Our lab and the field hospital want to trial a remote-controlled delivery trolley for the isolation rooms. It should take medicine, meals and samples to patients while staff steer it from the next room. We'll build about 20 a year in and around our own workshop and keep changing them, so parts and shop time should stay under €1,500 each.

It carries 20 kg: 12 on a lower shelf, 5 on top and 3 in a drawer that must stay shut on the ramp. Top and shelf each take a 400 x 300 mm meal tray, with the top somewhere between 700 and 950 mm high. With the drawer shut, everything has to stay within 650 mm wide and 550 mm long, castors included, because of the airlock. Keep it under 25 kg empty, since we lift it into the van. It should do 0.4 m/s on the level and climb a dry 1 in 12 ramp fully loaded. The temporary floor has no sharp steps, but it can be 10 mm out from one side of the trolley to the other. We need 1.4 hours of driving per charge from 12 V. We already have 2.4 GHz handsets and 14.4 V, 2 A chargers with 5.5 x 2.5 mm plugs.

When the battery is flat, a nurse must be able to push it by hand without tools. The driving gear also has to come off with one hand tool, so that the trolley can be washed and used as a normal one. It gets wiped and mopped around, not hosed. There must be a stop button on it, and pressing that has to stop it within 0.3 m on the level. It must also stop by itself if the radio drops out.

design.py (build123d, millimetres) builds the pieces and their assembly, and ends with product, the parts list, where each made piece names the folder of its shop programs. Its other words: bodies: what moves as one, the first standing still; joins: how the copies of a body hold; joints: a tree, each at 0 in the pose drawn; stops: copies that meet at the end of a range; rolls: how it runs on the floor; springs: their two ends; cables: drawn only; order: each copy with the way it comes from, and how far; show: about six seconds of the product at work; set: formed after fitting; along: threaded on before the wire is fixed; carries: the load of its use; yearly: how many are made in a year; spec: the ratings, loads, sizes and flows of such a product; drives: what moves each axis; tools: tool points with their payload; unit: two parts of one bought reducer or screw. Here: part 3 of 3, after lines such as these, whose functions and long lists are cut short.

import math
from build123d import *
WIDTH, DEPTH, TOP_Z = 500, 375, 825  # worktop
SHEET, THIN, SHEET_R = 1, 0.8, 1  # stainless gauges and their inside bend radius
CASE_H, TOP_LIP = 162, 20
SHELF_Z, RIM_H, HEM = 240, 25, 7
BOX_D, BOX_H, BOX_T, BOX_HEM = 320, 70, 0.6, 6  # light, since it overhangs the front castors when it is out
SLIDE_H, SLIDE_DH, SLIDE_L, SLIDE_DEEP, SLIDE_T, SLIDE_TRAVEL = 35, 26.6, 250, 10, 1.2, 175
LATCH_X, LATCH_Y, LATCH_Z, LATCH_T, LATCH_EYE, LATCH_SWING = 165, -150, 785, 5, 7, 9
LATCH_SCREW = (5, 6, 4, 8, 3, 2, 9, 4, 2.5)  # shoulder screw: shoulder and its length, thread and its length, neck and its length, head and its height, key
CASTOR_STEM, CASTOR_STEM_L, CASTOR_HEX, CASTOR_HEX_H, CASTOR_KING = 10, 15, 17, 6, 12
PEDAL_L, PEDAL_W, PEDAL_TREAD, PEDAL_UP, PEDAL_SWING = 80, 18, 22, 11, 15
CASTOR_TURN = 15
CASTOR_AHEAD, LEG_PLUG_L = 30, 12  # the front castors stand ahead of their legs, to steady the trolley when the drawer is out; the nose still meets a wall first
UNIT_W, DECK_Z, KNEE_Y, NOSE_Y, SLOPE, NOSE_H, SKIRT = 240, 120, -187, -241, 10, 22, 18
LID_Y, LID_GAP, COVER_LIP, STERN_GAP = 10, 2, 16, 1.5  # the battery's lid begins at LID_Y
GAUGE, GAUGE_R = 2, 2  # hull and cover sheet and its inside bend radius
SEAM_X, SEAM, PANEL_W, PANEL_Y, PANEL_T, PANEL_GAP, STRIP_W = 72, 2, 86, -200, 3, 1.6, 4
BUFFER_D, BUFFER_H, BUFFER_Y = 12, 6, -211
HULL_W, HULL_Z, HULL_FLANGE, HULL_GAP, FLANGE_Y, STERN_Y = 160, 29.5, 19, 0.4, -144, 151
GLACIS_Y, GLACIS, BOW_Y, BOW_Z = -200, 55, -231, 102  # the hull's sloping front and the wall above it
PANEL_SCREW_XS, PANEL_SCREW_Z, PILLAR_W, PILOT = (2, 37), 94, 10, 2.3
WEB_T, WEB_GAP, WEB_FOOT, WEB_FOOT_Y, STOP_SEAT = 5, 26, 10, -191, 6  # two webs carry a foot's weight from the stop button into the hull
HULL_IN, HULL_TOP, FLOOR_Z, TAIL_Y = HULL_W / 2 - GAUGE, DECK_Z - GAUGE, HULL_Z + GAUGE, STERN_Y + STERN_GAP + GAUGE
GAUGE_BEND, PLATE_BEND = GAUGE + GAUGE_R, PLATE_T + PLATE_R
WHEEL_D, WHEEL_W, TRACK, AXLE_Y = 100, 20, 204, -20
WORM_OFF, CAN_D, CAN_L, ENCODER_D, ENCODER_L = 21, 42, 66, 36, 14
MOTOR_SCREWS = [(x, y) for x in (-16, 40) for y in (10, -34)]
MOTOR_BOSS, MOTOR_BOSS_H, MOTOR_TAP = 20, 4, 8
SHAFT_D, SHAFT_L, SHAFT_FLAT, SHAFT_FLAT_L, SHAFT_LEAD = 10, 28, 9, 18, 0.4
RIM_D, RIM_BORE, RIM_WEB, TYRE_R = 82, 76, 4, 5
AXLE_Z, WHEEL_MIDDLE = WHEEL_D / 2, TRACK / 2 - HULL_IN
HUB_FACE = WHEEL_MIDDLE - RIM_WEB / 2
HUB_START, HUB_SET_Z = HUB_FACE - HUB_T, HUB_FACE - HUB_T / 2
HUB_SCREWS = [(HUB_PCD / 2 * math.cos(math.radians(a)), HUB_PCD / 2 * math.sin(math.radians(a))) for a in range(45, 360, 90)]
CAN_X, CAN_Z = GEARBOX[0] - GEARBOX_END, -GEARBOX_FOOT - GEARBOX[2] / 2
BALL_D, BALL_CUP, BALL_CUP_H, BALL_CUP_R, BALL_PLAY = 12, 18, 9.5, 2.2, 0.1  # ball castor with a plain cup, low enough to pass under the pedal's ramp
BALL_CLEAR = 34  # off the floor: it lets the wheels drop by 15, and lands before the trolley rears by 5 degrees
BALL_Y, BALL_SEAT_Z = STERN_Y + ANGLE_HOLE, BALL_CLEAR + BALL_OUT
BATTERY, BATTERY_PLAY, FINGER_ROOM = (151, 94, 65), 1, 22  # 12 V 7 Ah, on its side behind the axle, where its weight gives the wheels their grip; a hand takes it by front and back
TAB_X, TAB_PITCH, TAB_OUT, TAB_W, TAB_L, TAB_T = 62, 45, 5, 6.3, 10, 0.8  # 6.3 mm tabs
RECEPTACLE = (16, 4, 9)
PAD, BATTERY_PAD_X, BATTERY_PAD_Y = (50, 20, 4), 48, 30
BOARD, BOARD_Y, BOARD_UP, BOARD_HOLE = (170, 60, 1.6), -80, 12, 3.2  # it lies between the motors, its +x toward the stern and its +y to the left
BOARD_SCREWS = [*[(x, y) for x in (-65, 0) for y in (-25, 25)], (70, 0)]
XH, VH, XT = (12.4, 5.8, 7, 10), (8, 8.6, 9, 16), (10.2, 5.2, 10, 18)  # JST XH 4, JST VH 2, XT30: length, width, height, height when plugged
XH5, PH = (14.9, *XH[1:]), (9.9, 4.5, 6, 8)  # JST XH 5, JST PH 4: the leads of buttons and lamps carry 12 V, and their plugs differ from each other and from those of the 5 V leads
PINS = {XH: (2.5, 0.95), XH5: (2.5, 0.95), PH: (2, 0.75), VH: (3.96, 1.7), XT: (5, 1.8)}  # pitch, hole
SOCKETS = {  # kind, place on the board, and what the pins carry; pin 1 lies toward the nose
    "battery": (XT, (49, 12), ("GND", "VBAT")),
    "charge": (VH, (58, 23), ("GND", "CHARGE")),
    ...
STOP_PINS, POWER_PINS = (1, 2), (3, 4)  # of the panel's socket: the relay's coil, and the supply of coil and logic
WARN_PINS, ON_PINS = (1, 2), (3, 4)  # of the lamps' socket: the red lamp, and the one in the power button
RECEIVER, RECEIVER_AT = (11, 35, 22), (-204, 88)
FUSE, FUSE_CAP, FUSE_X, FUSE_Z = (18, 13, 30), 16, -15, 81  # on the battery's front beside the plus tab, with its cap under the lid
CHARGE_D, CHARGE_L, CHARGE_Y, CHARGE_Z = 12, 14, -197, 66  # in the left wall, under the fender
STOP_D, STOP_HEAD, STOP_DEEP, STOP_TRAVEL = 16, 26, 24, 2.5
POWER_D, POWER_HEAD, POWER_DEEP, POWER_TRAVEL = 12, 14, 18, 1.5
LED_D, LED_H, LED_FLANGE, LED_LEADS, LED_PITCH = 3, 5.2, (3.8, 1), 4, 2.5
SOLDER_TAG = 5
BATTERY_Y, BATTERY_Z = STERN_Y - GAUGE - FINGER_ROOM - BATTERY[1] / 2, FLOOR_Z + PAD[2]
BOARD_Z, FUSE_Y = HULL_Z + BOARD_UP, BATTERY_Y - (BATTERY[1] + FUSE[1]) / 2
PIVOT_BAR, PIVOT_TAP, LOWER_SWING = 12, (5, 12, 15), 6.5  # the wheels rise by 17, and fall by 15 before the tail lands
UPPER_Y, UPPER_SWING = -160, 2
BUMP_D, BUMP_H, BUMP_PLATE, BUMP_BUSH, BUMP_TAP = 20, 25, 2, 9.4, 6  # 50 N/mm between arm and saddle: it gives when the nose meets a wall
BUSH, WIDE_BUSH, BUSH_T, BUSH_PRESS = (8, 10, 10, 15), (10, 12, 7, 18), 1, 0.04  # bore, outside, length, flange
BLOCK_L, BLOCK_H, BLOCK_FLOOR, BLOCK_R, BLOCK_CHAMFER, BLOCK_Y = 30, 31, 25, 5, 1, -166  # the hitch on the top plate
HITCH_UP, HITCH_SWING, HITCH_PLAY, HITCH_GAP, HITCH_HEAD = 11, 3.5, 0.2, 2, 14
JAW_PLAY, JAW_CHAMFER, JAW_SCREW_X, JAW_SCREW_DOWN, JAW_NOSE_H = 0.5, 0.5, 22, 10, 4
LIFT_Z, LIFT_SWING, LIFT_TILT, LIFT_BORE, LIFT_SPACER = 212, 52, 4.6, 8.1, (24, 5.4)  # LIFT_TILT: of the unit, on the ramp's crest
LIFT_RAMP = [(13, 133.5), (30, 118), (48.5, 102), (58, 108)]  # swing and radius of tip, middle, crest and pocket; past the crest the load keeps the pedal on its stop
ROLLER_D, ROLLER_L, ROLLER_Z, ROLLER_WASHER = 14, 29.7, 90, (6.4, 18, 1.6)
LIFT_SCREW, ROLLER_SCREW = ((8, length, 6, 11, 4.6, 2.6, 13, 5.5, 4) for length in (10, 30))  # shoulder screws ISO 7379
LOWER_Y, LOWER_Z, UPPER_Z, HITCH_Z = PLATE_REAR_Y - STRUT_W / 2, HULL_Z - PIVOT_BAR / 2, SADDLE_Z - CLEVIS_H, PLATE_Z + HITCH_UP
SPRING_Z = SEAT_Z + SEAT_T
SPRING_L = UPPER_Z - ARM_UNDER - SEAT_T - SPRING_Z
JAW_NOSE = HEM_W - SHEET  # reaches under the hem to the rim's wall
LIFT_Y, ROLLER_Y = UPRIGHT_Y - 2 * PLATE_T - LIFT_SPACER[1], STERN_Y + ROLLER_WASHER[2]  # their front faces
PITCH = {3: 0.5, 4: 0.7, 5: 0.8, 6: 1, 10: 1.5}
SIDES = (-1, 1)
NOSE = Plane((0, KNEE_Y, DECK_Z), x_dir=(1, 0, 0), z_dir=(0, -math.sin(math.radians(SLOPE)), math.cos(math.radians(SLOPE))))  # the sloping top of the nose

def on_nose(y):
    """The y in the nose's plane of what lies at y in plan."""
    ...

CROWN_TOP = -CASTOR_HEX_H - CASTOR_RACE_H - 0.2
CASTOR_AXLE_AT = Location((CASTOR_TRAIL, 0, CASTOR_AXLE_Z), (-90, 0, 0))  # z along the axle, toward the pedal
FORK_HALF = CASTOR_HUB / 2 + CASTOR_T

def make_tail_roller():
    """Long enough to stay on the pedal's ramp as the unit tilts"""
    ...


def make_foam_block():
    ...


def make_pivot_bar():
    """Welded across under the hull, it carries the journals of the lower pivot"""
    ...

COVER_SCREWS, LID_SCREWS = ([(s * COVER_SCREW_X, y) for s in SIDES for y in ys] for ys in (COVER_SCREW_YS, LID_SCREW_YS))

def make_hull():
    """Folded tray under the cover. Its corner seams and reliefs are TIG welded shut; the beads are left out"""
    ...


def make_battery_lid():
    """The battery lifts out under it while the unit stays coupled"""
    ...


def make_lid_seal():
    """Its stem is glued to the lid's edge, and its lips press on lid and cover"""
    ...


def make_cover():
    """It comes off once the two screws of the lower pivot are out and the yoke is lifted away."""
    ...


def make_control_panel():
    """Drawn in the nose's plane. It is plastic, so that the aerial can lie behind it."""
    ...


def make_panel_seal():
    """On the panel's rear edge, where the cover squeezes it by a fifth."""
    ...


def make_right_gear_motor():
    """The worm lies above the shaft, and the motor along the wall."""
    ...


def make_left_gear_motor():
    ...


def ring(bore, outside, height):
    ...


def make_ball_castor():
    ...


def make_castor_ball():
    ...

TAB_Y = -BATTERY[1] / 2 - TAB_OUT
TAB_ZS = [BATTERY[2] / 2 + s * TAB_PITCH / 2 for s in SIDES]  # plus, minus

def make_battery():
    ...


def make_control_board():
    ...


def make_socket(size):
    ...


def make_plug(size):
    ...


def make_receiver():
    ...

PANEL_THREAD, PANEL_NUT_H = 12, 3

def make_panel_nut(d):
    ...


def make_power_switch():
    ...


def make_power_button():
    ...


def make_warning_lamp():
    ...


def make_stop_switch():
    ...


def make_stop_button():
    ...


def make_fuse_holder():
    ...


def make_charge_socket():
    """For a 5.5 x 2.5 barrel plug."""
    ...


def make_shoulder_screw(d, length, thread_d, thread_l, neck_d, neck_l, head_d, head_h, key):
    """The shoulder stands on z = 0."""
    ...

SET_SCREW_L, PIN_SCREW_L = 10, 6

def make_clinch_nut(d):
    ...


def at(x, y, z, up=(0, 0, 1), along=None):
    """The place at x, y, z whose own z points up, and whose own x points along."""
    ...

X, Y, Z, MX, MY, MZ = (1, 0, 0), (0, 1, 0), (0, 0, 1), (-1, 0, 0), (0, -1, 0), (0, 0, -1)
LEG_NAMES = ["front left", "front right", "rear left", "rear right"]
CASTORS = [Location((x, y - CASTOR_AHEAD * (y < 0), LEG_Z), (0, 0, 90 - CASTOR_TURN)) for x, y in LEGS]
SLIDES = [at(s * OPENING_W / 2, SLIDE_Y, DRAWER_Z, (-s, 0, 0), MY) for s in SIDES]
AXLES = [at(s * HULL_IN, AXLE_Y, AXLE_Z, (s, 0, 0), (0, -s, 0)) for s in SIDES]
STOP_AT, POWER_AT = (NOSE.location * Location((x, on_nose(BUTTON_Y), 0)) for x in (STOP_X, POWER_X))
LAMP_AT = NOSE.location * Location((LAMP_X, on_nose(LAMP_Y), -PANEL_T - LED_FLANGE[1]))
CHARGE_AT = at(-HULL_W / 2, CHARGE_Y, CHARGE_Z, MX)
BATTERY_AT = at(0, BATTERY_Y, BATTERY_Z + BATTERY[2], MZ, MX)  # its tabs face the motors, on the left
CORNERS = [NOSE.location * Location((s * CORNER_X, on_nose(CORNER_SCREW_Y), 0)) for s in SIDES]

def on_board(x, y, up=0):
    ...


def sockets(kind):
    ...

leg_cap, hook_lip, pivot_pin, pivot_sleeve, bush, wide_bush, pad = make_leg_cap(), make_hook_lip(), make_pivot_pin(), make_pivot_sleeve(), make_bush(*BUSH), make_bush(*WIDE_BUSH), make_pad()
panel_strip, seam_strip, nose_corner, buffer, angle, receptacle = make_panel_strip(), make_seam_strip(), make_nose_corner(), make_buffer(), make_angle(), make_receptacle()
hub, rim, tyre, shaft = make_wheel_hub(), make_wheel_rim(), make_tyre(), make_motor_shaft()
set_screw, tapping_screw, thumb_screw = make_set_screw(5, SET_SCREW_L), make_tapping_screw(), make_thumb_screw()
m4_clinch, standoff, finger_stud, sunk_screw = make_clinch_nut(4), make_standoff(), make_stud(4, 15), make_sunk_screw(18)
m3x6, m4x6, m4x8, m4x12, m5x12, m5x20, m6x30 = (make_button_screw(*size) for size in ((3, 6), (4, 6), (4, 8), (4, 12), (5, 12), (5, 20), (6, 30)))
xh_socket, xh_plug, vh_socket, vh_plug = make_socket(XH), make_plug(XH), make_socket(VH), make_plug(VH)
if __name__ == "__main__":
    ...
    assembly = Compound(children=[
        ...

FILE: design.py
        at(0, LOWER_Y, LOWER_Z) * make_pivot_bar(),  # Pivot bar-1
        Location() * make_hull(),  # Hull-1
        Location() * make_cover(),  # Cover-1
        Location() * make_battery_lid(),  # Battery lid-1
        at(0, LID_Y - LID_GAP / 2, DECK_Z) * make_lid_seal(),  # Lid seal-1
        *[at(x, y, HULL_TOP - GAUGE, MZ) * m4_clinch for x, y in COVER_SCREWS + LID_SCREWS],  # Cover nut
        *[at(x, y, DECK_Z) * m4x6 for x, y in COVER_SCREWS],  # Cover screw
        *[at(x, y, DECK_Z) * thumb_screw for x, y in LID_SCREWS],  # Lid screw
        NOSE.location * make_control_panel(),  # Control panel-1
        *[NOSE.location * at(x, 0, 0, X) * panel_strip for x in (-PANEL_W / 2 - STRIP_W, PANEL_W / 2)],  # Panel strip
        *[NOSE.location * at(s * SEAM_X - SEAM / 2, 0, 0, X) * seam_strip for s in SIDES],  # Seam strip
        NOSE.location * at(0, on_nose(PANEL_Y), 0, Y) * make_panel_seal(),  # Panel seal-1
        *[at(x, BOW_Y + GAUGE, PANEL_SCREW_Z, Y) * tapping_screw for x in PANEL_SCREW_XS],  # Panel screw
        *[place * Location((0, 0, -GAUGE)) * nose_corner for place in CORNERS],  # Nose corner
        *[place * tapping_screw for place in CORNERS],  # Corner screw
        *[NOSE.location * at(s * UNIT_W / 2, on_nose(BUFFER_Y), -(SKIRT + GAUGE_BEND) / 2, (-s, 0, 0)) * buffer for s in SIDES],  # Side buffer
        AXLES[0] * make_left_gear_motor(),  # Left gear motor-1
        AXLES[1] * make_right_gear_motor(),  # Right gear motor-1
        *[place * shaft for place in AXLES],  # Motor shaft
        *[place * Location((s * x, y, GAUGE)) * m4x8 for s, place in zip(SIDES, AXLES) for x, y in MOTOR_SCREWS],  # Motor screw
        *[place * hub for place in AXLES],  # Wheel hub
        *[place * at(0, SHAFT_FLAT - SHAFT_D / 2 + SET_SCREW_L, HUB_SET_Z, Y) * set_screw for place in AXLES],  # Set screw
        *[place * Location((0, 0, WHEEL_MIDDLE)) * rim for place in AXLES],  # Wheel rim
        *[place * Location((0, 0, WHEEL_MIDDLE)) * tyre for place in AXLES],  # Tyre
        *[place * Location((x, y, HUB_FACE + RIM_WEB)) * m4x12 for place in AXLES for x, y in HUB_SCREWS],  # Wheel screw
        at(0, STERN_Y - GAUGE, ROLLER_Z, MY) * make_clinch_nut(6),  # Roller nut-1
        at(0, STERN_Y, ROLLER_Z, Y) * ring(*ROLLER_WASHER),  # Roller washer-1
        at(0, ROLLER_Y + (ROLLER_SCREW[1] - ROLLER_L) / 2, ROLLER_Z, Y) * make_tail_roller(),  # Tail roller-1
        at(0, ROLLER_Y, ROLLER_Z, Y) * make_shoulder_screw(*ROLLER_SCREW),  # Roller screw-1
        at(0, STERN_Y, BALL_SEAT_Z) * angle,  # Castor bracket-1
        at(0, BALL_Y, BALL_SEAT_Z) * make_ball_castor(),  # Ball castor-1
        at(0, BALL_Y, BALL_SEAT_Z) * make_castor_ball(),  # Castor ball-1
        BATTERY_AT * make_battery(),  # Battery-1
        *[at(0, BATTERY_Y + s * (BATTERY[1] / 2 + BATTERY_PLAY + GAUGE), FLOOR_Z, Z, (-s, 0, 0)) * angle for s in SIDES],  # Battery stop
        *[at(s * BATTERY_PAD_X, BATTERY_Y + k * BATTERY_PAD_Y, FLOOR_Z) * pad for s in SIDES for k in SIDES],  # Battery pad
        at(0, BATTERY_Y, HULL_TOP, MZ) * make_foam_block(),  # Foam block-1
        *[BATTERY_AT * Location((TAB_X, TAB_Y, z)) * receptacle for z in TAB_ZS],  # Receptacle
        on_board(0, 0, -BOARD[2]) * make_control_board(),  # Control board-1
        *[on_board(x, y, -BOARD[2] - BOARD_UP) * standoff for x, y in BOARD_SCREWS],  # Standoff
        *[on_board(x, y) * m3x6 for x, y in BOARD_SCREWS],  # Board screw
        *[place * xh_socket for place in sockets(XH)],  # Signal socket
        *[place * xh_plug for place in sockets(XH)],  # Signal plug
        sockets(XH5)[0] * make_socket(XH5),  # Panel socket-1
        sockets(XH5)[0] * make_plug(XH5),  # Panel plug-1
        sockets(PH)[0] * make_socket(PH),  # Lamp socket-1
        sockets(PH)[0] * make_plug(PH),  # Lamp plug-1
        *[place * vh_socket for place in sockets(VH)],  # Power socket
        *[place * vh_plug for place in sockets(VH)],  # Power plug
        sockets(XT)[0] * make_socket(XT),  # Battery socket-1
        sockets(XT)[0] * make_plug(XT),  # Battery plug-1
        at(HULL_IN - RECEIVER[0] / 2, *RECEIVER_AT) * make_receiver(),  # Receiver-1
        STOP_AT * make_stop_switch(),  # Stop switch-1
        STOP_AT * make_stop_button(),  # Stop button-1
        STOP_AT * Location((0, 0, -STOP_SEAT)) * make_panel_nut(STOP_D),  # Stop nut-1
        POWER_AT * make_power_switch(),  # Power switch-1
        POWER_AT * make_power_button(),  # Power button-1
        POWER_AT * Location((0, 0, -PANEL_T)) * make_panel_nut(POWER_D),  # Power nut-1
        LAMP_AT * make_warning_lamp(),  # Warning lamp-1
        at(FUSE_X, FUSE_Y, FUSE_Z) * make_fuse_holder(),  # Fuse holder-1
        CHARGE_AT * make_charge_socket(),  # Charge socket-1
        CHARGE_AT * Location((0, 0, -GAUGE)) * make_panel_nut(CHARGE_D),  # Charge nut-1
    ])


# ---- Product ----

STAINLESS, SHEET_ALU, BAR_ALU, ANGLE_ALU = "stainless steel 304", "aluminium 5052-H32", "aluminium 6061-T6", "aluminium 6063-T6"
PLATE_STEEL, YOKE_STEEL, PIN_STEEL, STRONG_ALU = "mild steel S235", "structural steel S355", "stainless steel 420", "aluminium 7075-T6"
RUBBER, ACETAL = "rubber NBR", "acetal (POM)"
GREY, BLACK = "#9a9ca0 paint", "#1c1c1e paint"
SLIDE = "partial-extension ball slide 35 x 250, opens 175, 20 kg"
CASTOR = "swivel castor 50 x 20, crowned nylon wheel, stem M10 x 15, 40 kg"
BALL_CASTOR = "ball castor 12, press-in 18, steel ball, 8 kg"
GEAR_MOTOR = "worm gear motor 12 V 100 rpm, 1.4 N m at 3 A, 30:1 self-locking, shaft 10 mm for 200 N, with encoder, left and right hand"
WHEEL = "drive wheel 100 x 20, non-marking soft rubber tread, bore 16 with four holes on 25, 40 kg"
STOP_SWITCH = "stop push button 16 mm, latching, 1 NC, 3 A"
POWER_SWITCH = "panel push button 12 mm, latching, flush, 2 A, lit 12 V"
BUMP_STOP = "rubber stop buffer 20 x 25, one plate, tapped M6, 55 Shore A"
FUSE_HOLDER = "splash-proof in-line holder with 10 A mini blade fuse"
CHARGE_SOCKET = "charging socket for a 5.5 x 2.5 barrel plug, M12, 12 V 5 A"


def copies(name, *numbers):
    return [f"{name}-{n}" for n in numbers]


def every(name, count):
    return copies(name, *range(1, count + 1))


def thread(male, d, start, end, pitch=None):
    return {"male": male, "d": d, "pitch": pitch or PITCH[d], "from": list(start), "to": list(end)}


def made(material, finish, *names, folder=None):
    return {name: {"folder": folder or name.lower().replace(" ", "_"), "material": material, "finish": finish} for name in names}


def bought(name, material, finish, grams, threads=None):
    piece = {"bought": name, "material": material, "finish": finish, "grams": grams}
    return {**piece, "threads": threads} if threads else piece


def panel_pair(body, nut, name, d, pitch, material, finish, grams):
    return {body: bought(name, material, finish, grams, [thread(True, d, (0, 0, 0), (0, 0, -PANEL_THREAD), pitch)]),
            nut: bought(f"panel nut M{d} x {pitch}", "brass C360", "nickel", 0.2 * d, [thread(False, d, (0, 0, 0), (0, 0, -PANEL_NUT_H), pitch)])}


def shoulder_screw(sizes, grams):
    d, length, thread_d, thread_l, _, neck_l = sizes[:6]
    return bought(f"shoulder screw {d} x {length}, M{thread_d}, 12.9", "alloy steel 42CrMo4", "blackened steel", grams, [thread(True, thread_d, (0, 0, -neck_l), (0, 0, -thread_l))])


def put(names, way=None, travel=None):
    step = {"put": [names] if isinstance(names, str) else names}
    return {**step, "from": list(way), "travel": travel} if way else step


def group(name, steps, way, travel):
    return [{"group": name, "steps": steps}, put("@" + name, way, travel)]


def point(place, x=0, y=0, z=0):
    return [round(v, 2) for v in (place * Location((x, y, z))).position]


def joint(name, kind, on, where, axis, moves=None, **more):
    return {"name": name, "type": kind, "on": on, "moves": moves or name, "at": list(where), "axis": list(axis), **more}


def wire(d, colour, *stops):
    return {"d": d, "finish": f"{colour} plastic", "through": [["unit", list(where), list(way)] for where, way in stops]}


NOSE_UP, NOSE_DOWN = tuple(NOSE.z_dir), tuple(-NOSE.z_dir)
CASTOR_AXIS = (-math.cos(math.radians(CASTOR_TURN)), math.sin(math.radians(CASTOR_TURN)), 0)
WHEELS = [(1, "left", -1), (2, "right", 1)]


def four_of(name, n):
    return copies(name, *range(4 * n - 3, 4 * n + 1))


def drive_steps(n, side, s):
    """Wheel, hub and motor come off by their screws alone."""
    out = (s, 0, 0)
    return [{"put": [f"{side.capitalize()} gear motor-1", f"Motor shaft-{n}"], "path": [[-s * (SHAFT_L + 0.5), 0, 0], [0, 0, 90]]}, put(four_of("Motor screw", n), out, 20),
            put(f"Wheel hub-{n}", out, 20), put(f"Set screw-{n}", MZ, 20), put([f"Wheel rim-{n}", f"Tyre-{n}"], out, 30), put(four_of("Wheel screw", n), out, 20)]


DRAWER = ["Drawer box-1", "Drawer front-1", "Handle-1", "Handle backing-1", "Notice-1", *every("Drawer rail", 2), *every("Drawer rivet", 6)]
SOCKET_COPIES, PLUG_COPIES = ([copy for kind, count in (("Signal", 3), ("Panel", 1), ("Lamp", 1), ("Power", 3), ("Battery", 1)) for copy in every(f"{kind} {half}", count)] for half in ("socket", "plug"))

TROLLEY_STEPS = [
    put("Shelf-1"), put(copies("Brace", 1, 2), MZ, 20), put(every("Leg", 4), Z, 200), put(every("Leg insert", 4), MZ, 20), put(every("Leg cap", 4), Z, 10), put(every("Castor foot", 2), MY, 10),
    put("Rear guard-1", Y, 20), put("Side guard-1", MX, 20), put("Side guard-2", X, 20),
    *group("case", [
        put("Cross rail-1"), put(copies("Case post", 1, 2), Z, 30), put("Cross rail-2", Z, 30),
        put([*every("Side rail", 2), *every("Runner rail", 2)], Y, 20), put("Brace-3", Z, 20), put("Keeper lug-1", Y, 20),
        *group("rear frame", [put("Cross rail-3"), put(copies("Case post", 3, 4), Z, 30), put("Cross rail-4", Z, 30)], Y, 20),
        put("Case wrap-1", Y, DEPTH), put("Worktop-1", Z, 30), put(every("Rail post", 4), Z, 20), put("Top rail-1", Z, 20)], Z, 20),
    *[step for n, _, s in WHEELS for step in (put(f"Cabinet rail-{n}", (-s, 0, 0), 20), put(copies("Frame rivet", *range(3 * n - 2, 3 * n + 1)), (-s, 0, 0), 20))],
    *group("drawer", [
        put("Drawer front-1"), put("Drawer box-1", Y, 20), {"put": ["Handle backing-1"], "path": [[0, 25, 0], [0, 0, BOX_H]]}, put("Handle-1", MY, 10), put("Notice-1", MY, 10),
        *[step for n, _, s in WHEELS for step in (put(f"Drawer rail-{n}", (s, 0, 0), 20), put(copies("Drawer rivet", *range(3 * n - 2, 3 * n + 1)), (s, 0, 0), 20))]], MY, BOX_D + 10),
    *[{"put": [name], "path": [[-20, 0, 0], [0, DEPTH / 2, 0], [0, 0, -CASE_H]], "aside": {copy: [0, -SLIDE_TRAVEL, 0] for copy in DRAWER}} for name in ("Drawer latch-1", "Latch screw-1")],  # with the drawer drawn out
    put(every("Leg plug", 2), MZ, 20),
    *[put([f"Castor head-{n}", f"Castor fork-{n}", f"Castor wheel-{n}"] + [f"Brake pedal-{n}"] * (n < 3), MZ, 20) for n in range(1, 5)]]

UNIT_STEPS = [
    put("Hull-1"), put(every("Battery stop", 2), Z, 20), put("Castor bracket-1", Y, 10), put("Pivot bar-1", MZ, 10), put(every("Cover nut", 8) + every("Standoff", 5), MZ, 15),
    put("Roller nut-1", MY, 5), *group("roller", [put("Roller screw-1"), put("Tail roller-1", MY, 45), put("Roller washer-1", MY, 15)], Y, 15),
    put(["Ball castor-1", "Castor ball-1"], MZ, 25),
    put("Charge socket-1", MX, 25), {"put": ["Charge nut-1"], "path": [[25, 0, 0], [0, 0, 70]]},
    *group("panel", [
        put("Control panel-1"), put(["Stop switch-1", "Stop button-1"], NOSE_UP, 35), {"put": ["Stop nut-1"], "path": [[round(28 * v, 2) for v in NOSE_DOWN], [0, 0, -70]]},
        put(["Power switch-1", "Power button-1"], NOSE_UP, 30), put("Power nut-1", NOSE_DOWN, 30), put("Warning lamp-1", NOSE_DOWN, 10),
        put("Panel strip-1", MX, 10), put("Panel strip-2", X, 10), put("Panel seal-1", Y, 10)], Z, 90),
    {"put": every("Panel screw", 2), "path": [[0, 40, 0], [0, 0, 40]]}, put("Receiver-1", Z, 50),
    *[step for wheel in WHEELS for step in drive_steps(*wheel)],
    *group("board", [put("Control board-1"), put(SOCKET_COPIES, Z, 10)], Z, 90),
    put(every("Board screw", 5), Z, 15), put(PLUG_COPIES, Z, 15),
    put(every("Battery pad", 4), Z, 10),
    *group("cover", [
        put("Cover-1"), put("Seat screw-1", MZ, 35), put("Seat nut-1", Z, 30), put("Seat nut-2", Z, 25), put("Spring seat-1", Z, 20),
        put(every("Nose corner", 2), NOSE_DOWN, 20), put(every("Corner screw", 2), NOSE_UP, 12), put(every("Seam strip", 2), Z, 30), put("Side buffer-1", MX, 10), put("Side buffer-2", X, 10)], Z, 35),
    put(every("Cover screw", 4), Z, 12),
    *group("battery", [put("Battery-1"), put(every("Receptacle", 2), X, 12), put("Fuse holder-1", MY, 10)], Z, 90),
    *group("lid", [put("Battery lid-1"), put("Foam block-1", MZ, 10), put("Lid seal-1", Z, 10)], Z, 30), put(every("Lid screw", 4), Z, 12)]

YOKE_STEPS = [
    put("Yoke bar-1"), put("Strut-1", MX, 10), put("Strut-2", X, 10), put("Strut bush-1", X, 10), put("Strut bush-2", MX, 10), put("Top plate-1", Z, 10),
    *group("hitch", [put("Hitch block-1"), put("Hitch bush-1", MY, 10), put("Hitch bush-2", Y, 10)], Z, 10), put(every("Block screw", 2), MZ, 20),
    *group("link", [put("Link-1"), put("Hitch pin-1", Y, 55), put(["Bump plate-1", "Bump stop-1"], Z, 10), put("Spring holder-1", MZ, 10), put("Arm screw-1", MZ, 35), put("Spring-1", MZ, 15)], Y, 50),
    put("Pivot pin-1", MX, 45), put("Pin keeper-1", Z, 25), put("Keeper screw-1", Z, 10)]

SADDLE_STEPS = [
    put("Saddle-1"), put(every("Finger stud", 2), Y, 20), put(every("Saddle pad", 3), Z, 10), put(["Left upright-1", "Right upright-1"], Y, 10), put(every("Upright screw", 4), Y, 30),
    *group("pedal", [put("Lift screw-1"), put("Wave washer-1", Y, 25), put("Lift pedal-1", Y, 25), put("Lift spacer-1", Y, 25)], MY, 15), put("Lift nut-1", Y, 12),
    *group("clevis", [put("Clevis-1"), *[{"put": [f"Bush-{n}"], "path": [[-s * (BUSH[2] - BUSH_T + 0.5), 0, 0], [0, 0, -25]]} for n, _, s in WHEELS]], MZ, 10),
    put(every("Clevis screw", 2), Z, 15), put("Limit screw-1", Z, 55)]

# The robot is built on the bench, from above. Its spring stays slack while the yoke leans forward in the cover's slots, and is only loaded once the trolley stands on the floor.
COUPLING_STEPS = [
    *UNIT_STEPS, *group("yoke", YOKE_STEPS, Z, 120),
    *[step for n, _, s in WHEELS for step in (put(f"Pivot sleeve-{n}", (s, 0, 0), 12), put(f"Pivot screw-{n}", (s, 0, 0), 25))],
    *group("saddle", SADDLE_STEPS, Z, 60), put("Pivot pin-2", MX, 45), put("Pin clip-1", MZ, 15), put("Pin screw-1", MY, 10), put("Limit nut-1", MZ, 15),
    put("Stop finger-1", MY, 15), put(["Finger nut-1", "Finger knob-1"], MY, 12)]

WELDS = [  # The trolley is TIG welded in a jig, its runner rails on a gauge of the drawer's width, then ground and polished; sheet laps are spot welded.
    *[(f"Leg-{n}", other) for n in range(1, 5) for other in (f"Leg insert-{n}", f"Leg cap-{n}", "Shelf-1", f"Cross rail-{1 if n < 3 else 3}", f"Side rail-{2 - n % 2}", f"Side guard-{2 - n % 2}")],
    *[(f"Castor foot-{n}", f"Leg-{n}") for n in (1, 2)],
    *[("Rear guard-1", leg) for leg in copies("Leg", 3, 4)], *[("Shelf-1", brace) for brace in copies("Brace", 1, 2)],
    *[(f"Cross rail-{k + a}", f"Case post-{k + b}") for k in (0, 2) for a in (1, 2) for b in (1, 2)],
    *[(f"{rail}-{n}", f"Case post-{k + n}") for rail in ("Side rail", "Runner rail") for n in (1, 2) for k in (0, 2)],
    *[("Case wrap-1", tube) for tube in (*every("Case post", 4), *every("Side rail", 2), *every("Runner rail", 2), *copies("Cross rail", 3, 4))],
    *[("Worktop-1", other) for other in (*copies("Cross rail", 2, 4), "Brace-3", *every("Rail post", 4))],
    *[("Top rail-1", post) for post in every("Rail post", 4)], ("Keeper lug-1", "Cross rail-2"),
    ("Drawer front-1", "Drawer box-1"), ("Drawer box-1", "Handle backing-1"), ("Handle backing-1", "Handle-1"),
    *[(part, "Hull-1") for part in (*every("Battery stop", 2), "Castor bracket-1", "Pivot bar-1")], *[(strut, "Yoke bar-1") for strut in every("Strut", 2)]]

AERIAL_Y, AERIAL_Z = -202, 113.5
LEADS_X, LEADS_Y, LEADS_Z = HULL_IN + CAN_Z, AXLE_Y - CAN_X - CAN_L - ENCODER_L / 2, AXLE_Z + WORM_OFF + ENCODER_D / 2  # where they leave a motor's cap
PLUS_TAB, MINUS_TAB = (point(BATTERY_AT, TAB_X - RECEPTACLE[0], TAB_Y, z) for z in TAB_ZS)
FUSE_IN, FUSE_OUT = ((FUSE_X + s * FUSE[0] / 2, FUSE_Y, FUSE_Z - FUSE[2] / 3) for s in SIDES)


def tag(place, d, deep, s):
    return point(place, s * d / 4, 0, -deep - SOLDER_TAG)


def into(socket, pin=None):
    """A cable's end on top of a plug: at a pin, by its number or by what it carries, or else in the middle."""
    kind, (x, y), pins = SOCKETS[socket]
    middle = (len(pins) + 1) / 2
    number = pins.index(pin) + 1 if pin in pins else pin or middle
    return point(on_board(x + (number - middle) * PINS[kind][0], y, kind[3])), MZ


def panel_wire(colour, start, socket, pin, height):
    end = into(socket, pin)
    (x, y, _), z = end[0], height + 2 * pin
    return wire(1.4, colour, (start, NOSE_DOWN), ((start[0] + (x - start[0]) / 8, max(start[1] + 9, PANEL_Y), z + 6), (x - start[0], 80, -20)), ((x, y - 9, z), Y), end)


def receiver_wire(colour, pin):
    end = into("receiver", pin)
    y, z = RECEIVER_AT[0] + RECEIVER[1] / 3, RECEIVER_AT[1] + 2 * (pin - 2.5)
    return wire(1.2, colour, ((HULL_IN - RECEIVER[0], y, z), MX), ((34, y + 4, z - 4), (-2, 1, -1)), ((end[0][0], end[0][1] - 9, 60 + 2 * pin), (0, 3, -1)), end)


def charge_wire(colour, s, carries):
    end = into("charge", carries)
    return wire(1.8, colour, (tag(CHARGE_AT, CHARGE_D, CHARGE_L, s), X), ((-51, CHARGE_Y + 3 * s, 78), Z), ((-47 - s, -184, 105), Y), ((-40 - s, BOARD_Y, 105), Y),
                ((end[0][0], end[0][1] - 14, 80 + s), (0, 1, -1)), end)


def motor_wires(side, s):
    x, signal = s * LEADS_X, into(f"{side} encoder")
    leads = [(colour, k, into(f"{side} motor", pin)) for colour, k, pin in (("red", -1, 1), ("black", 1, 2))]
    return [*[wire(1.8, colour, ((x, LEADS_Y + 3 + k, LEADS_Z), Z), ((x - s * 4, LEADS_Y + 14, 98 - k), (-s, 3, 0)), ((end[0][0], end[0][1] - 16, 82 + k), (0, 1, -1)), end) for colour, k, end in leads],
            wire(3, "grey", ((x, LEADS_Y - 2, LEADS_Z), Z), ((x - s * 12, LEADS_Y + 3, 101), (-s, 0.5, 0)), ((*signal[0][:2], 72), MZ), signal)]


product = {
    "name": "Hospital trolley with a clamp-on drive unit",
    "yearly": 20,
    "pieces": {
        **made(STAINLESS, STAINLESS, "Leg", "Leg insert", "Leg cap", "Castor foot", "Cross rail", "Case post", "Side rail", "Runner rail", "Case wrap", "Worktop", "Shelf", "Brace", "Rail post", "Top rail",
               "Rear guard", "Side guard", "Keeper lug", "Drawer box", "Drawer front", "Handle", "Handle backing", "Drawer latch", "Spring", "Hook lip", "Pivot sleeve"),
        **made(PIN_STEEL, STAINLESS, "Pivot pin"),
        **made(PIN_STEEL, "blackened steel", "Hitch pin"),
        **made(STAINLESS, BLACK, "Pin keeper"),
        **made(SHEET_ALU, GREY, "Hull", "Cover", "Battery lid"),
        **made(SHEET_ALU, GREY, "Battery stop", "Castor bracket", folder="angle"),
        **made(PLATE_STEEL, BLACK, "Saddle"),
        **made(YOKE_STEEL, BLACK, "Yoke bar", "Strut"),
        **made(BAR_ALU, GREY, "Pivot bar"),
        **made(SHEET_ALU, "aluminium", "Top plate", "Lift pedal"),
        **made(STRONG_ALU, "aluminium", "Stop finger"),
        **made(STRONG_ALU, BLACK, "Clamp jaw"),
        **made(ANGLE_ALU, "aluminium", "Left upright", "Right upright"),
        **made(BAR_ALU, BLACK, "Clevis", "Link", "Hitch block"),
        **made(BAR_ALU, "aluminium", "Wheel hub", "Spring holder"),
        **made(ACETAL, "black plastic", "Spring seat", "Lift spacer", "Tail roller"),
        **made("PA12", "white plastic", "Control panel"),
        **made("PETG", "black plastic", "Nose corner"),
        **made(RUBBER, "black rubber", "Panel strip", "Seam strip", "Panel seal"),
        **made(RUBBER, "black rubber", "Saddle pad", "Battery pad", folder="pad"),
        **made("foam", "dark grey rubber", "Foam block"),
        **made("FR4", "green", "Control board"),
        "Cabinet rail": bought(SLIDE, "steel DC01", "zinc steel", 107),
        "Drawer rail": bought(SLIDE, "steel DC01", "zinc steel", 81),
        **{name: {**bought("stainless blind rivet 4 x 6, dome head", STAINLESS, STAINLESS, 1.1), "set": True} for name in ("Frame rivet", "Drawer rivet")},
        "Castor head": bought(CASTOR, "steel DC01", "chrome", 50, [thread(True, CASTOR_STEM, (0, 0, 0), (0, 0, CASTOR_STEM_L))]),
        "Castor fork": bought(CASTOR, "steel DC01", "chrome", 80),
        "Castor wheel": bought(CASTOR, "PA6", "black plastic", 32),
        "Brake pedal": bought(CASTOR, "steel DC01", "chrome", 25),
        "Bush": bought("flanged plain bush 8 x 10 x 10, flange 15, plastic", ACETAL, "dark grey plastic", 0.55),
        **{name: bought("flanged plain bush 10 x 12 x 7, flange 18, plastic", ACETAL, "dark grey plastic", 0.56) for name in ("Hitch bush", "Strut bush")},
        "Latch screw": shoulder_screw(LATCH_SCREW, 3.4),
        "Lift screw": shoulder_screw(LIFT_SCREW, 11.2),
        "Roller screw": shoulder_screw(ROLLER_SCREW, 19),
        "Roller washer": bought("large or penny washer ISO7093 M6, 18 x 1.6, zinc steel", PLATE_STEEL, "zinc steel", 2.8),
        "Bump plate": bought(BUMP_STOP, PLATE_STEEL, "zinc steel", 5.8, [thread(False, 6, (0, 0, 0), (0, 0, BUMP_TAP))]),
        "Bump stop": bought(BUMP_STOP, "rubber NR", "black rubber", 8.2),
        "Warning lamp": {"bought": "LED 3", "finish": "#d01818 plastic"},
        "Finger knob": {"bought": "DIN466 M4", "finish": "blackened steel"},
        "Clamp screw": {"bought": "ISO4762 M6x12", "finish": STAINLESS},  # 3 N m, with thread locker
        "Leg plug": bought("set screw ISO 4026 M10 x 12", STAINLESS, STAINLESS, 6, [thread(True, CASTOR_STEM, (0, 0, 0), (0, 0, -LEG_PLUG_L))]),
        "Notice": bought("printed polyester label 110 x 60 x 0.5, self-adhesive: Never drive on a wet ramp. Never turn on a ramp.", "PETG", "yellow plastic", 4.2),  # two more come with each trolley, for the ramp
        "Hook screw": {"bought": "ISO7380 M5x12", "finish": STAINLESS},
        "Lid screw": bought("knurled thumb screw M4 x 8, with collar, head 16 x 9.5", "stainless steel 303", "stainless steel", 8.4, [thread(True, 4, (0, 0, 0), (0, 0, -8))]),
        "Limit nut": bought("flanged lock nut DIN 6926 M5", STAINLESS, STAINLESS, 1.8, [thread(False, 5, (0, 0, 0), (0, 0, 6.2))]),
        "Lid seal": bought("T-section joint seal 16 x 4, EPDM, cut to 232", "rubber EPDM", "black rubber", 7.5),
        **{name: {"bought": "TAPPING 2.9x9.5", "finish": STAINLESS} for name in ("Panel screw", "Corner screw")},
        **{f"{side.capitalize()} gear motor": bought(GEAR_MOTOR, "aluminium A380", "zinc steel", 700, [thread(False, 4, (s * x, y, 0), (s * x, y, -MOTOR_TAP)) for x, y in MOTOR_SCREWS]) for _, side, s in WHEELS},
        "Motor shaft": bought(GEAR_MOTOR, "steel C45", "steel", 42),
        "Wheel rim": bought(WHEEL, "PA6-GF30", "dark grey plastic", 43),
        "Tyre": bought(WHEEL, "rubber NR", "grey rubber", 58),
        "Ball castor": bought(BALL_CASTOR, "mild steel S235", "zinc steel", 15.8),
        "Castor ball": bought(BALL_CASTOR, "bearing steel 100Cr6", "chrome", 7.1),
        "Side buffer": {"bought": "FOOT 12x6", "finish": "black rubber"},
        "Battery": bought("sealed lead-acid battery 12 V 7 Ah, 151 x 65 x 94", "ABS", "dark grey plastic", 2200),
        "Receptacle": bought("insulated blade receptacle 6.3 mm, 15 A", "brass C260", "blue plastic", 1),
        "Signal socket": bought("JST XH 4-pin header, 3 A", "PA6", "white plastic", 0.4),
        "Signal plug": bought("JST XH 4-pin plug, 3 A", "PA6", "white plastic", 0.4),
        "Panel socket": bought("JST XH 5-pin header, 3 A", "PA6", "white plastic", 0.5),
        "Panel plug": bought("JST XH 5-pin plug, 3 A", "PA6", "white plastic", 0.5),
        "Lamp socket": bought("JST PH 4-pin header, 2 A", "PA6", "white plastic", 0.2),
        "Lamp plug": bought("JST PH 4-pin plug, 2 A", "PA6", "white plastic", 0.2),
        "Power socket": bought("JST VH 2-pin header, 10 A", "PA6", "white plastic", 0.6),
        "Power plug": bought("JST VH 2-pin plug, 10 A", "PA6", "white plastic", 0.8),
        "Battery socket": bought("XT30 board connector, 15 A", "PA6", "yellow plastic", 0.8),
        "Battery plug": bought("XT30 cable plug, 15 A", "PA6", "yellow plastic", 1),
        "Receiver": bought("radio control receiver 2.4 GHz, 4 channels, 5 V 0.1 A", "ABS", "black plastic", 8),
        **panel_pair("Stop switch", "Stop nut", STOP_SWITCH, STOP_D, 1, "PA6", "black plastic", 12),
        "Stop button": bought(STOP_SWITCH, "PA6", "#f59a1e plastic", 3),
        **panel_pair("Power switch", "Power nut", POWER_SWITCH, POWER_D, 0.75, STAINLESS, "steel", 8),
        "Power button": bought(POWER_SWITCH, STAINLESS, STAINLESS, 1),
        "Fuse holder": bought(FUSE_HOLDER, "PVC", "black plastic", 10),
        **panel_pair("Charge socket", "Charge nut", CHARGE_SOCKET, CHARGE_D, 1, "brass C360", "nickel", 8),

        **{name: {"bought": size} for size, names in {
            "ISO7380 M3x6": ["Board screw"], "ISO7380 M4x6": ["Cover screw"], "ISO7380 M4x8": ["Upright screw", "Motor screw", "Keeper screw"], "ISO7380 M4x12": ["Wheel screw"],
            "ISO7380 M5x12": ["Clevis screw"], "ISO7380 M5x20": ["Pivot screw"], "ISO7380 M5x50": ["Limit screw"], "ISO7380 M6x30": ["Seat screw", "Arm screw"], "ISO10642 M5x18": ["Block screw"],
            "ISO4026 M4x6": ["Pin screw"], "ISO4026 M5x10": ["Set screw"], "CLINCH M4": ["Cover nut"], "CLINCH M6": ["Roller nut"], "STUD M4x15": ["Finger stud"], "STANDOFF M3x12": ["Standoff"],
            "ISO10511 M4": ["Finger nut"], "ISO7040 M5": ["Hook nut"], "ISO4032 M6": ["Lift nut"], "ISO4035 M6": ["Seat nut"],
            "DIN137 M8": ["Wave washer"], "DIN6799 6": ["Pin clip"]}.items() for name in names},
    },
    "bodies": {
        "frame": ["Shelf-1"],
        "link": ["Link-1", "Pivot pin-2", "Pin clip-1", "Pin screw-1", "Hitch pin-1", "Spring holder-1", "Arm screw-1", "Bump plate-1", "Bump stop-1"],
        "yoke": ["Yoke bar-1", "Top plate-1", "Hitch block-1", "Pivot pin-1", "Pin keeper-1", "Keeper screw-1", *every("Strut", 2), *every("Hitch bush", 2), *every("Strut bush", 2), *every("Block screw", 2)],
        "unit": [*[f"{name}-1" for name in (
            "Hull", "Castor bracket", "Pivot bar", "Cover", "Battery lid", "Lid seal", "Foam block", "Spring seat", "Seat screw", "Roller nut", "Roller washer", "Roller screw", "Left gear motor", "Right gear motor",
            "Control panel", "Panel seal", "Ball castor", "Battery", "Control board", "Receiver",
            "Stop switch", "Stop nut", "Power switch", "Power nut", "Warning lamp", "Fuse holder", "Charge socket", "Charge nut")], *SOCKET_COPIES, *PLUG_COPIES,
            *[copy for count, names in {
                2: ("Battery stop", "Pivot sleeve", "Pivot screw", "Seat nut", "Panel strip", "Seam strip", "Panel screw", "Nose corner", "Corner screw", "Side buffer", "Receptacle"),
                4: ("Battery pad", "Cover screw", "Lid screw"), 5: ("Standoff", "Board screw"),
                8: ("Cover nut", "Motor screw")}.items() for name in names for copy in every(name, count)]],
        **{f"{side} wheel": [*[f"{name}-{n}" for name in ("Motor shaft", "Wheel hub", "Set screw", "Wheel rim", "Tyre")], *four_of("Wheel screw", n)] for n, side, _ in WHEELS},
        "lift pedal": ["Lift pedal-1"],
        "tail roller": ["Tail roller-1"],
        "tail ball": ["Castor ball-1"],
        "stop button": ["Stop button-1"],
        "power button": ["Power button-1"],
        **{f"{name} swivel": [f"Castor fork-{n}"] for n, name in enumerate(LEG_NAMES, 1)},
        **{f"{name} castor": [f"Castor wheel-{n}"] for n, name in enumerate(LEG_NAMES, 1)},
        **{f"{name} brake": [f"Brake pedal-{n}"] for n, name in enumerate(LEG_NAMES[:2], 1)},
        "drawer latch": ["Drawer latch-1"],
        "drawer": DRAWER,
    },
    "joins": [
        *[[a, b, "weld"] for a, b in WELDS],
        *[[nut, "Hull-1", "press"] for nut in (*every("Cover nut", 8), *every("Standoff", 5), "Roller nut-1")],  # nuts, standoffs and studs are clinched
        *[[stud, "Saddle-1", "press"] for stud in every("Finger stud", 2)],
        *[[bush, seat, "press"] for name, seat in (("Bush", "Clevis-1"), ("Hitch bush", "Hitch block-1")) for bush in every(name, 2)],
        *[[f"Strut bush-{n}", f"Strut-{n}", "press"] for n in (1, 2)],
        ["Hitch pin-1", "Link-1", "glue"],  # retaining compound; the head takes the pull
        ["Ball castor-1", "Castor bracket-1", "glue"],  # retaining compound; the rim takes the load
        ["Notice-1", "Drawer front-1", "glue"],
        *[[pad, "Saddle-1", "glue"] for pad in every("Saddle pad", 3)],
        *[[pad, "Hull-1", "glue"] for pad in every("Battery pad", 4)],
        *[[soft, "Battery lid-1", "glue"] for soft in ("Foam block-1", "Lid seal-1")],
        ["Receiver-1", "Hull-1", "glue"], ["Fuse holder-1", "Battery-1", "glue"],  # by self-adhesive hook-and-loop tape
        *[[rubber, "Cover-1", "glue"] for rubber in (*every("Side buffer", 2), *every("Seam strip", 2))],
        *[[part, "Control panel-1", "glue"] for part in (*every("Panel strip", 2), "Panel seal-1", "Warning lamp-1")],
        *[[socket, "Control board-1", "solder"] for socket in SOCKET_COPIES],
        # Plugs and receptacles hold by their latches and sprung contacts, and come off by hand
        *[[plug, socket, "press"] for plug, socket in zip(PLUG_COPIES, SOCKET_COPIES)],
        *[[receptacle, "Battery-1", "press"] for receptacle in every("Receptacle", 2)],
    ],
    "joints": [
        # The lower pivot follows the floor: it goes below 0 only over a dip.
        # The upper one gives to a pull of 30 N, and the lower one turns with it, not before it
        joint("upper pivot", "hinge", "frame", (0, UPPER_Y, UPPER_Z), MX, "link", range=[0, UPPER_SWING], after={"lower pivot": UPPER_SWING}),
        # Where one wheel rides over a lip, the axle's middle rises by half as much.
        joint("hitch pivot", "hinge", "link", (0, BLOCK_Y, HITCH_Z), Y, "yoke", range=[-HITCH_SWING, HITCH_SWING], after={"lower pivot": HITCH_SWING}),
        joint("lower pivot", "hinge", "yoke", (0, LOWER_Y, LOWER_Z), X, "unit", range=[-LOWER_SWING, LOWER_SWING]),
        *[joint(f"{side} wheel", "hinge", "unit", point(place, z=HUB_FACE), X) for (_, side, _), place in zip(WHEELS, AXLES)],
        joint("lift pedal", "hinge", "frame", (0, LIFT_Y, LIFT_Z), Y, range=[0, LIFT_SWING], after={"lower pivot": LIFT_TILT}, holds_by=["Wave washer-1", "Lift pedal-1"]),
        joint("tail roller", "hinge", "unit", (0, ROLLER_Y + ROLLER_L / 2, ROLLER_Z), Y),
        joint("tail ball", "hinge", "unit", (0, BALL_Y, BALL_CLEAR + BALL_D / 2), X),  # it rolls every way
        joint("stop button", "slide", "unit", point(STOP_AT), NOSE_DOWN, range=[0, STOP_TRAVEL]),
        joint("power button", "slide", "unit", point(POWER_AT), NOSE_DOWN, range=[0, POWER_TRAVEL]),
        *[joint(f"{name} swivel", "hinge", "frame", point(place, z=CROWN_TOP), Z) for name, place in zip(LEG_NAMES, CASTORS)],
        *[joint(f"{name} castor", "hinge", f"{name} swivel", point(place * CASTOR_AXLE_AT), CASTOR_AXIS) for name, place in zip(LEG_NAMES, CASTORS)],
        *[joint(f"{name} brake", "hinge", f"{name} swivel", point(place * CASTOR_AXLE_AT, z=FORK_HALF), CASTOR_AXIS, range=[0, PEDAL_SWING], holds_by=[f"Brake pedal-{n}", f"Castor fork-{n}"])
          for n, name, place in zip((1, 2), LEG_NAMES, CASTORS)],
        joint("drawer latch", "hinge", "frame", (LATCH_X, LATCH_Y, LATCH_Z), MX, range=[0, LATCH_SWING], holds_by="hand"),
        joint("drawer", "slide", "frame", point(SLIDES[0], z=SLIDE_DEEP / 2), MY, range=[0, SLIDE_TRAVEL], after={"drawer latch": LATCH_SWING}, holds_by=["Drawer latch-1", "Drawer front-1"]),
    ],
    "stops": [
        {"joint": "upper pivot", "at": 0, "between": ["Bump stop-1", "Saddle-1"]},
        {"joint": "upper pivot", "at": UPPER_SWING, "between": ["Link-1", "Stop finger-1"]},
        *[{"joint": "hitch pivot", "at": s * HITCH_SWING, "between": ["Hitch block-1", "Link-1"]} for s in SIDES],
        *[{"joint": "lower pivot", "at": s * LOWER_SWING, "between": ["Cover-1", "Strut-1"]} for s in SIDES],
        *[{"joint": "lift pedal", "at": end, "between": ["Lift pedal-1", "Saddle-1"]} for end in (0, LIFT_SWING)],
        *[{"joint": "drawer latch", "at": end, "between": ["Drawer latch-1", "Cross rail-2"]} for end in (0, LATCH_SWING)],
    ],
    "springs": [{"copy": "Spring-1", "from": ["unit", [0, AXLE_Y, SPRING_Z]], "to": ["link", [0, AXLE_Y, SPRING_Z + SPRING_L]]}],
    # The worms lock themselves: without power they hold the loaded trolley on a dry ramp of 1 in 12, the steepest that it is meant for.
    "drives": [{"joint": f"{side} wheel", "by": [f"{side.capitalize()} gear motor-1", f"Motor shaft-{n}"], "rated": 1.4, "peak": 1.8, "speed": 600, "brake": True} for n, side, _ in WHEELS],
    "rolls": {"along": list(MY), "wheels": [*[[f"{side} wheel", f"Tyre-{n}"] for n, side, _ in WHEELS],
                                            *[[f"{name} castor", f"Castor wheel-{n}"] for n, name in enumerate(LEG_NAMES, 1)]]},
    "tools": [{"on": "Shelf-1", "at": [0, 0, SHELF_Z + SHEET], "payload_kg": 20}],
    "carries": [{"on": ["Shelf-1"], "newtons": 120}, {"on": ["Worktop-1"], "newtons": 50}, {"on": ["Drawer box-1"], "newtons": 30}],
    # 12 V rail: the 7 Ah battery, through the 10 A fuse beside its plus tab and the XT30 plug (1.5 mm2), 7.8 A at most. A 14.4 V 2 A charger feeds it by the socket, a VH plug (0.75 mm2) and a diode.
    # Motor rail: 12 V through the board's relay, precharged by a resistor, 7.6 A at most. A MOSFET bridge for each gear motor, by a VH plug (0.75 mm2).
    # At 3.8 A in its shunt (stall 13 A) a comparator sets a flip-flop, which ends that pulse of the 20 kHz; the controller reads the shunt too, and stops after 2 s over 3 A. The worms are the brakes, and need no output.
    # Stop button: its NC contact, on pins 1 and 2 of the panel's 5-pin XH plug, feeds the relay's coil and the precharge. The controller reads this line and brakes evenly in 0.4 s;
    # by then a capacitor on the coil has run down, and bridges and relay are cut without the controller's help. It starts again only once the button is released and the stick centred.
    # Power button: on pins 3 and 4, switches the 12 V of coil and logic, behind a diode that leaves everything dead if the battery is reversed. Under 11.1 V a transistor parts them from the battery, to save it.
    # The controller drives 0.45 m/s forward and 0.2 in reverse, and ramps at 0.3 m/s2. Without radio or under 11.5 V it brakes as for the stop button, and only then opens the relay; with the charger plugged in it keeps it open.
    # Lamps, by a PH plug: the power button is lit while the logic is on. The red lamp and the board's sounder warn from 11.9 V, and tell a stop, an overload, lost radio and charging by their beat.
    # 5 V rail: step-down module on the board, 0.5 A, for the controller, both encoders (an XH plug and a 4-core cable each) and the receiver (XH plug: supply and two channels).
    "cables": [
        wire(2.6, "red", (PLUS_TAB, X), (FUSE_IN, X)),
        # Both leads to the board have the slack to lift the battery out, with the fuse on it.
        wire(2.6, "red", (FUSE_OUT, X), ((35, 26, 68), X), ((54, 25, 84), Z), ((32, 18, 98), (-4, -1, 0)), ((2, -4, 92), (-1, -1, -0.4)), into("battery", "VBAT")),
        wire(2.6, "black", (MINUS_TAB, X), ((-25, 24, 45), (4, -1, 0)), ((35, 22, 45), X), ((52, 17, 60), Z), ((30, 11, 80), MX), ((2, -18, 82), (-1, -2, 0)), into("battery", "GND")),
        *[cable for _, side, s in WHEELS for cable in motor_wires(side, s)],
        *[panel_wire("yellow", tag(STOP_AT, STOP_D, STOP_DEEP, s), "panel", pin, 70) for s, pin in zip(SIDES, STOP_PINS)],
        *[panel_wire("yellow", tag(POWER_AT, POWER_D, POWER_DEEP, s), "panel", pin, 70) for s, pin in zip(SIDES, POWER_PINS)],
        *[panel_wire(colour, point(LAMP_AT, s * LED_PITCH / 2, 0, -LED_LEADS), "lamps", pin, 60) for colour, s, pin in zip(("black", "red"), SIDES, WARN_PINS)],
        *[panel_wire(colour, tag(POWER_AT * Rotation(0, 0, 90), POWER_D, POWER_DEEP, s), "lamps", pin, 60) for colour, s, pin in zip(("black", "red"), SIDES, ON_PINS)],
        charge_wire("red", 1, "CHARGE"), charge_wire("black", -1, "GND"),
        *[receiver_wire(colour, pin) for pin, colour in enumerate(("black", "red", "white", "white"), 1)],
        wire(1.2, "black", ((HULL_IN - RECEIVER[0], *RECEIVER_AT), MX), ((50, AERIAL_Y, 100), Z), ((38, AERIAL_Y, AERIAL_Z), MX), ((0, AERIAL_Y, AERIAL_Z), MX)),  # aerial, under the plastic panel
    ],
    # Screws without a lock nut get thread locker, except the tapping screws.
    # The trolley is turned over, and the robot laid on it by its saddle. The hook lips are set at the first fitting; after that the robot comes off as one, by the jaw's screw alone.
    "order": [*TROLLEY_STEPS, *group("robot", COUPLING_STEPS, MZ, 60), put(every("Hook lip", 2), Z, 15), put(every("Hook screw", 2), MY, 15), put(every("Hook nut", 2), Y, 10),
              {"put": ["Clamp jaw-1"], "path": [[0, JAW_NOSE + JAW_PLAY / 2, 0], [0, 0, 25]]}, put("Clamp screw-1", MY, 14)],
    "show": [
        {"move": {"power button": POWER_TRAVEL}, "seconds": 0.3},
        {"move": {"roll": 100, "upper pivot": UPPER_SWING, "lower pivot": UPPER_SWING, **{f"{name} swivel": CASTOR_TURN for name in LEG_NAMES}}, "seconds": 0.6},
        {"move": {"roll": 350, "lower pivot": UPPER_SWING + 2, "hitch pivot": 2}, "seconds": 0.7},
        {"move": {"roll": 600, "upper pivot": 0, "lower pivot": 0, "hitch pivot": 0}, "seconds": 0.9},
        {"move": {"drawer latch": LATCH_SWING}, "seconds": 0.2},
        *[{"move": {"drawer": out}, "seconds": 0.7} for out in (SLIDE_TRAVEL, 0)],
        {"move": {"drawer latch": 0}, "seconds": 0.2},
        {"move": {"roll": 500, **{f"{name} swivel": CASTOR_TURN + 180 for name in LEG_NAMES}}, "seconds": 0.7},
        {"move": {"roll": 0}, "seconds": 1.2},
        {"move": {"lift pedal": LIFT_RAMP[0][0]}, "seconds": 0.1},
        {"move": {"lift pedal": LIFT_SWING - 6, "lower pivot": LIFT_TILT}, "seconds": 0.4},
        {"move": {"lift pedal": LIFT_SWING}, "seconds": 0.1},
    ],
    "spec": {"grams": 18000, "volts": 12, "run_hours": 1.4},
}
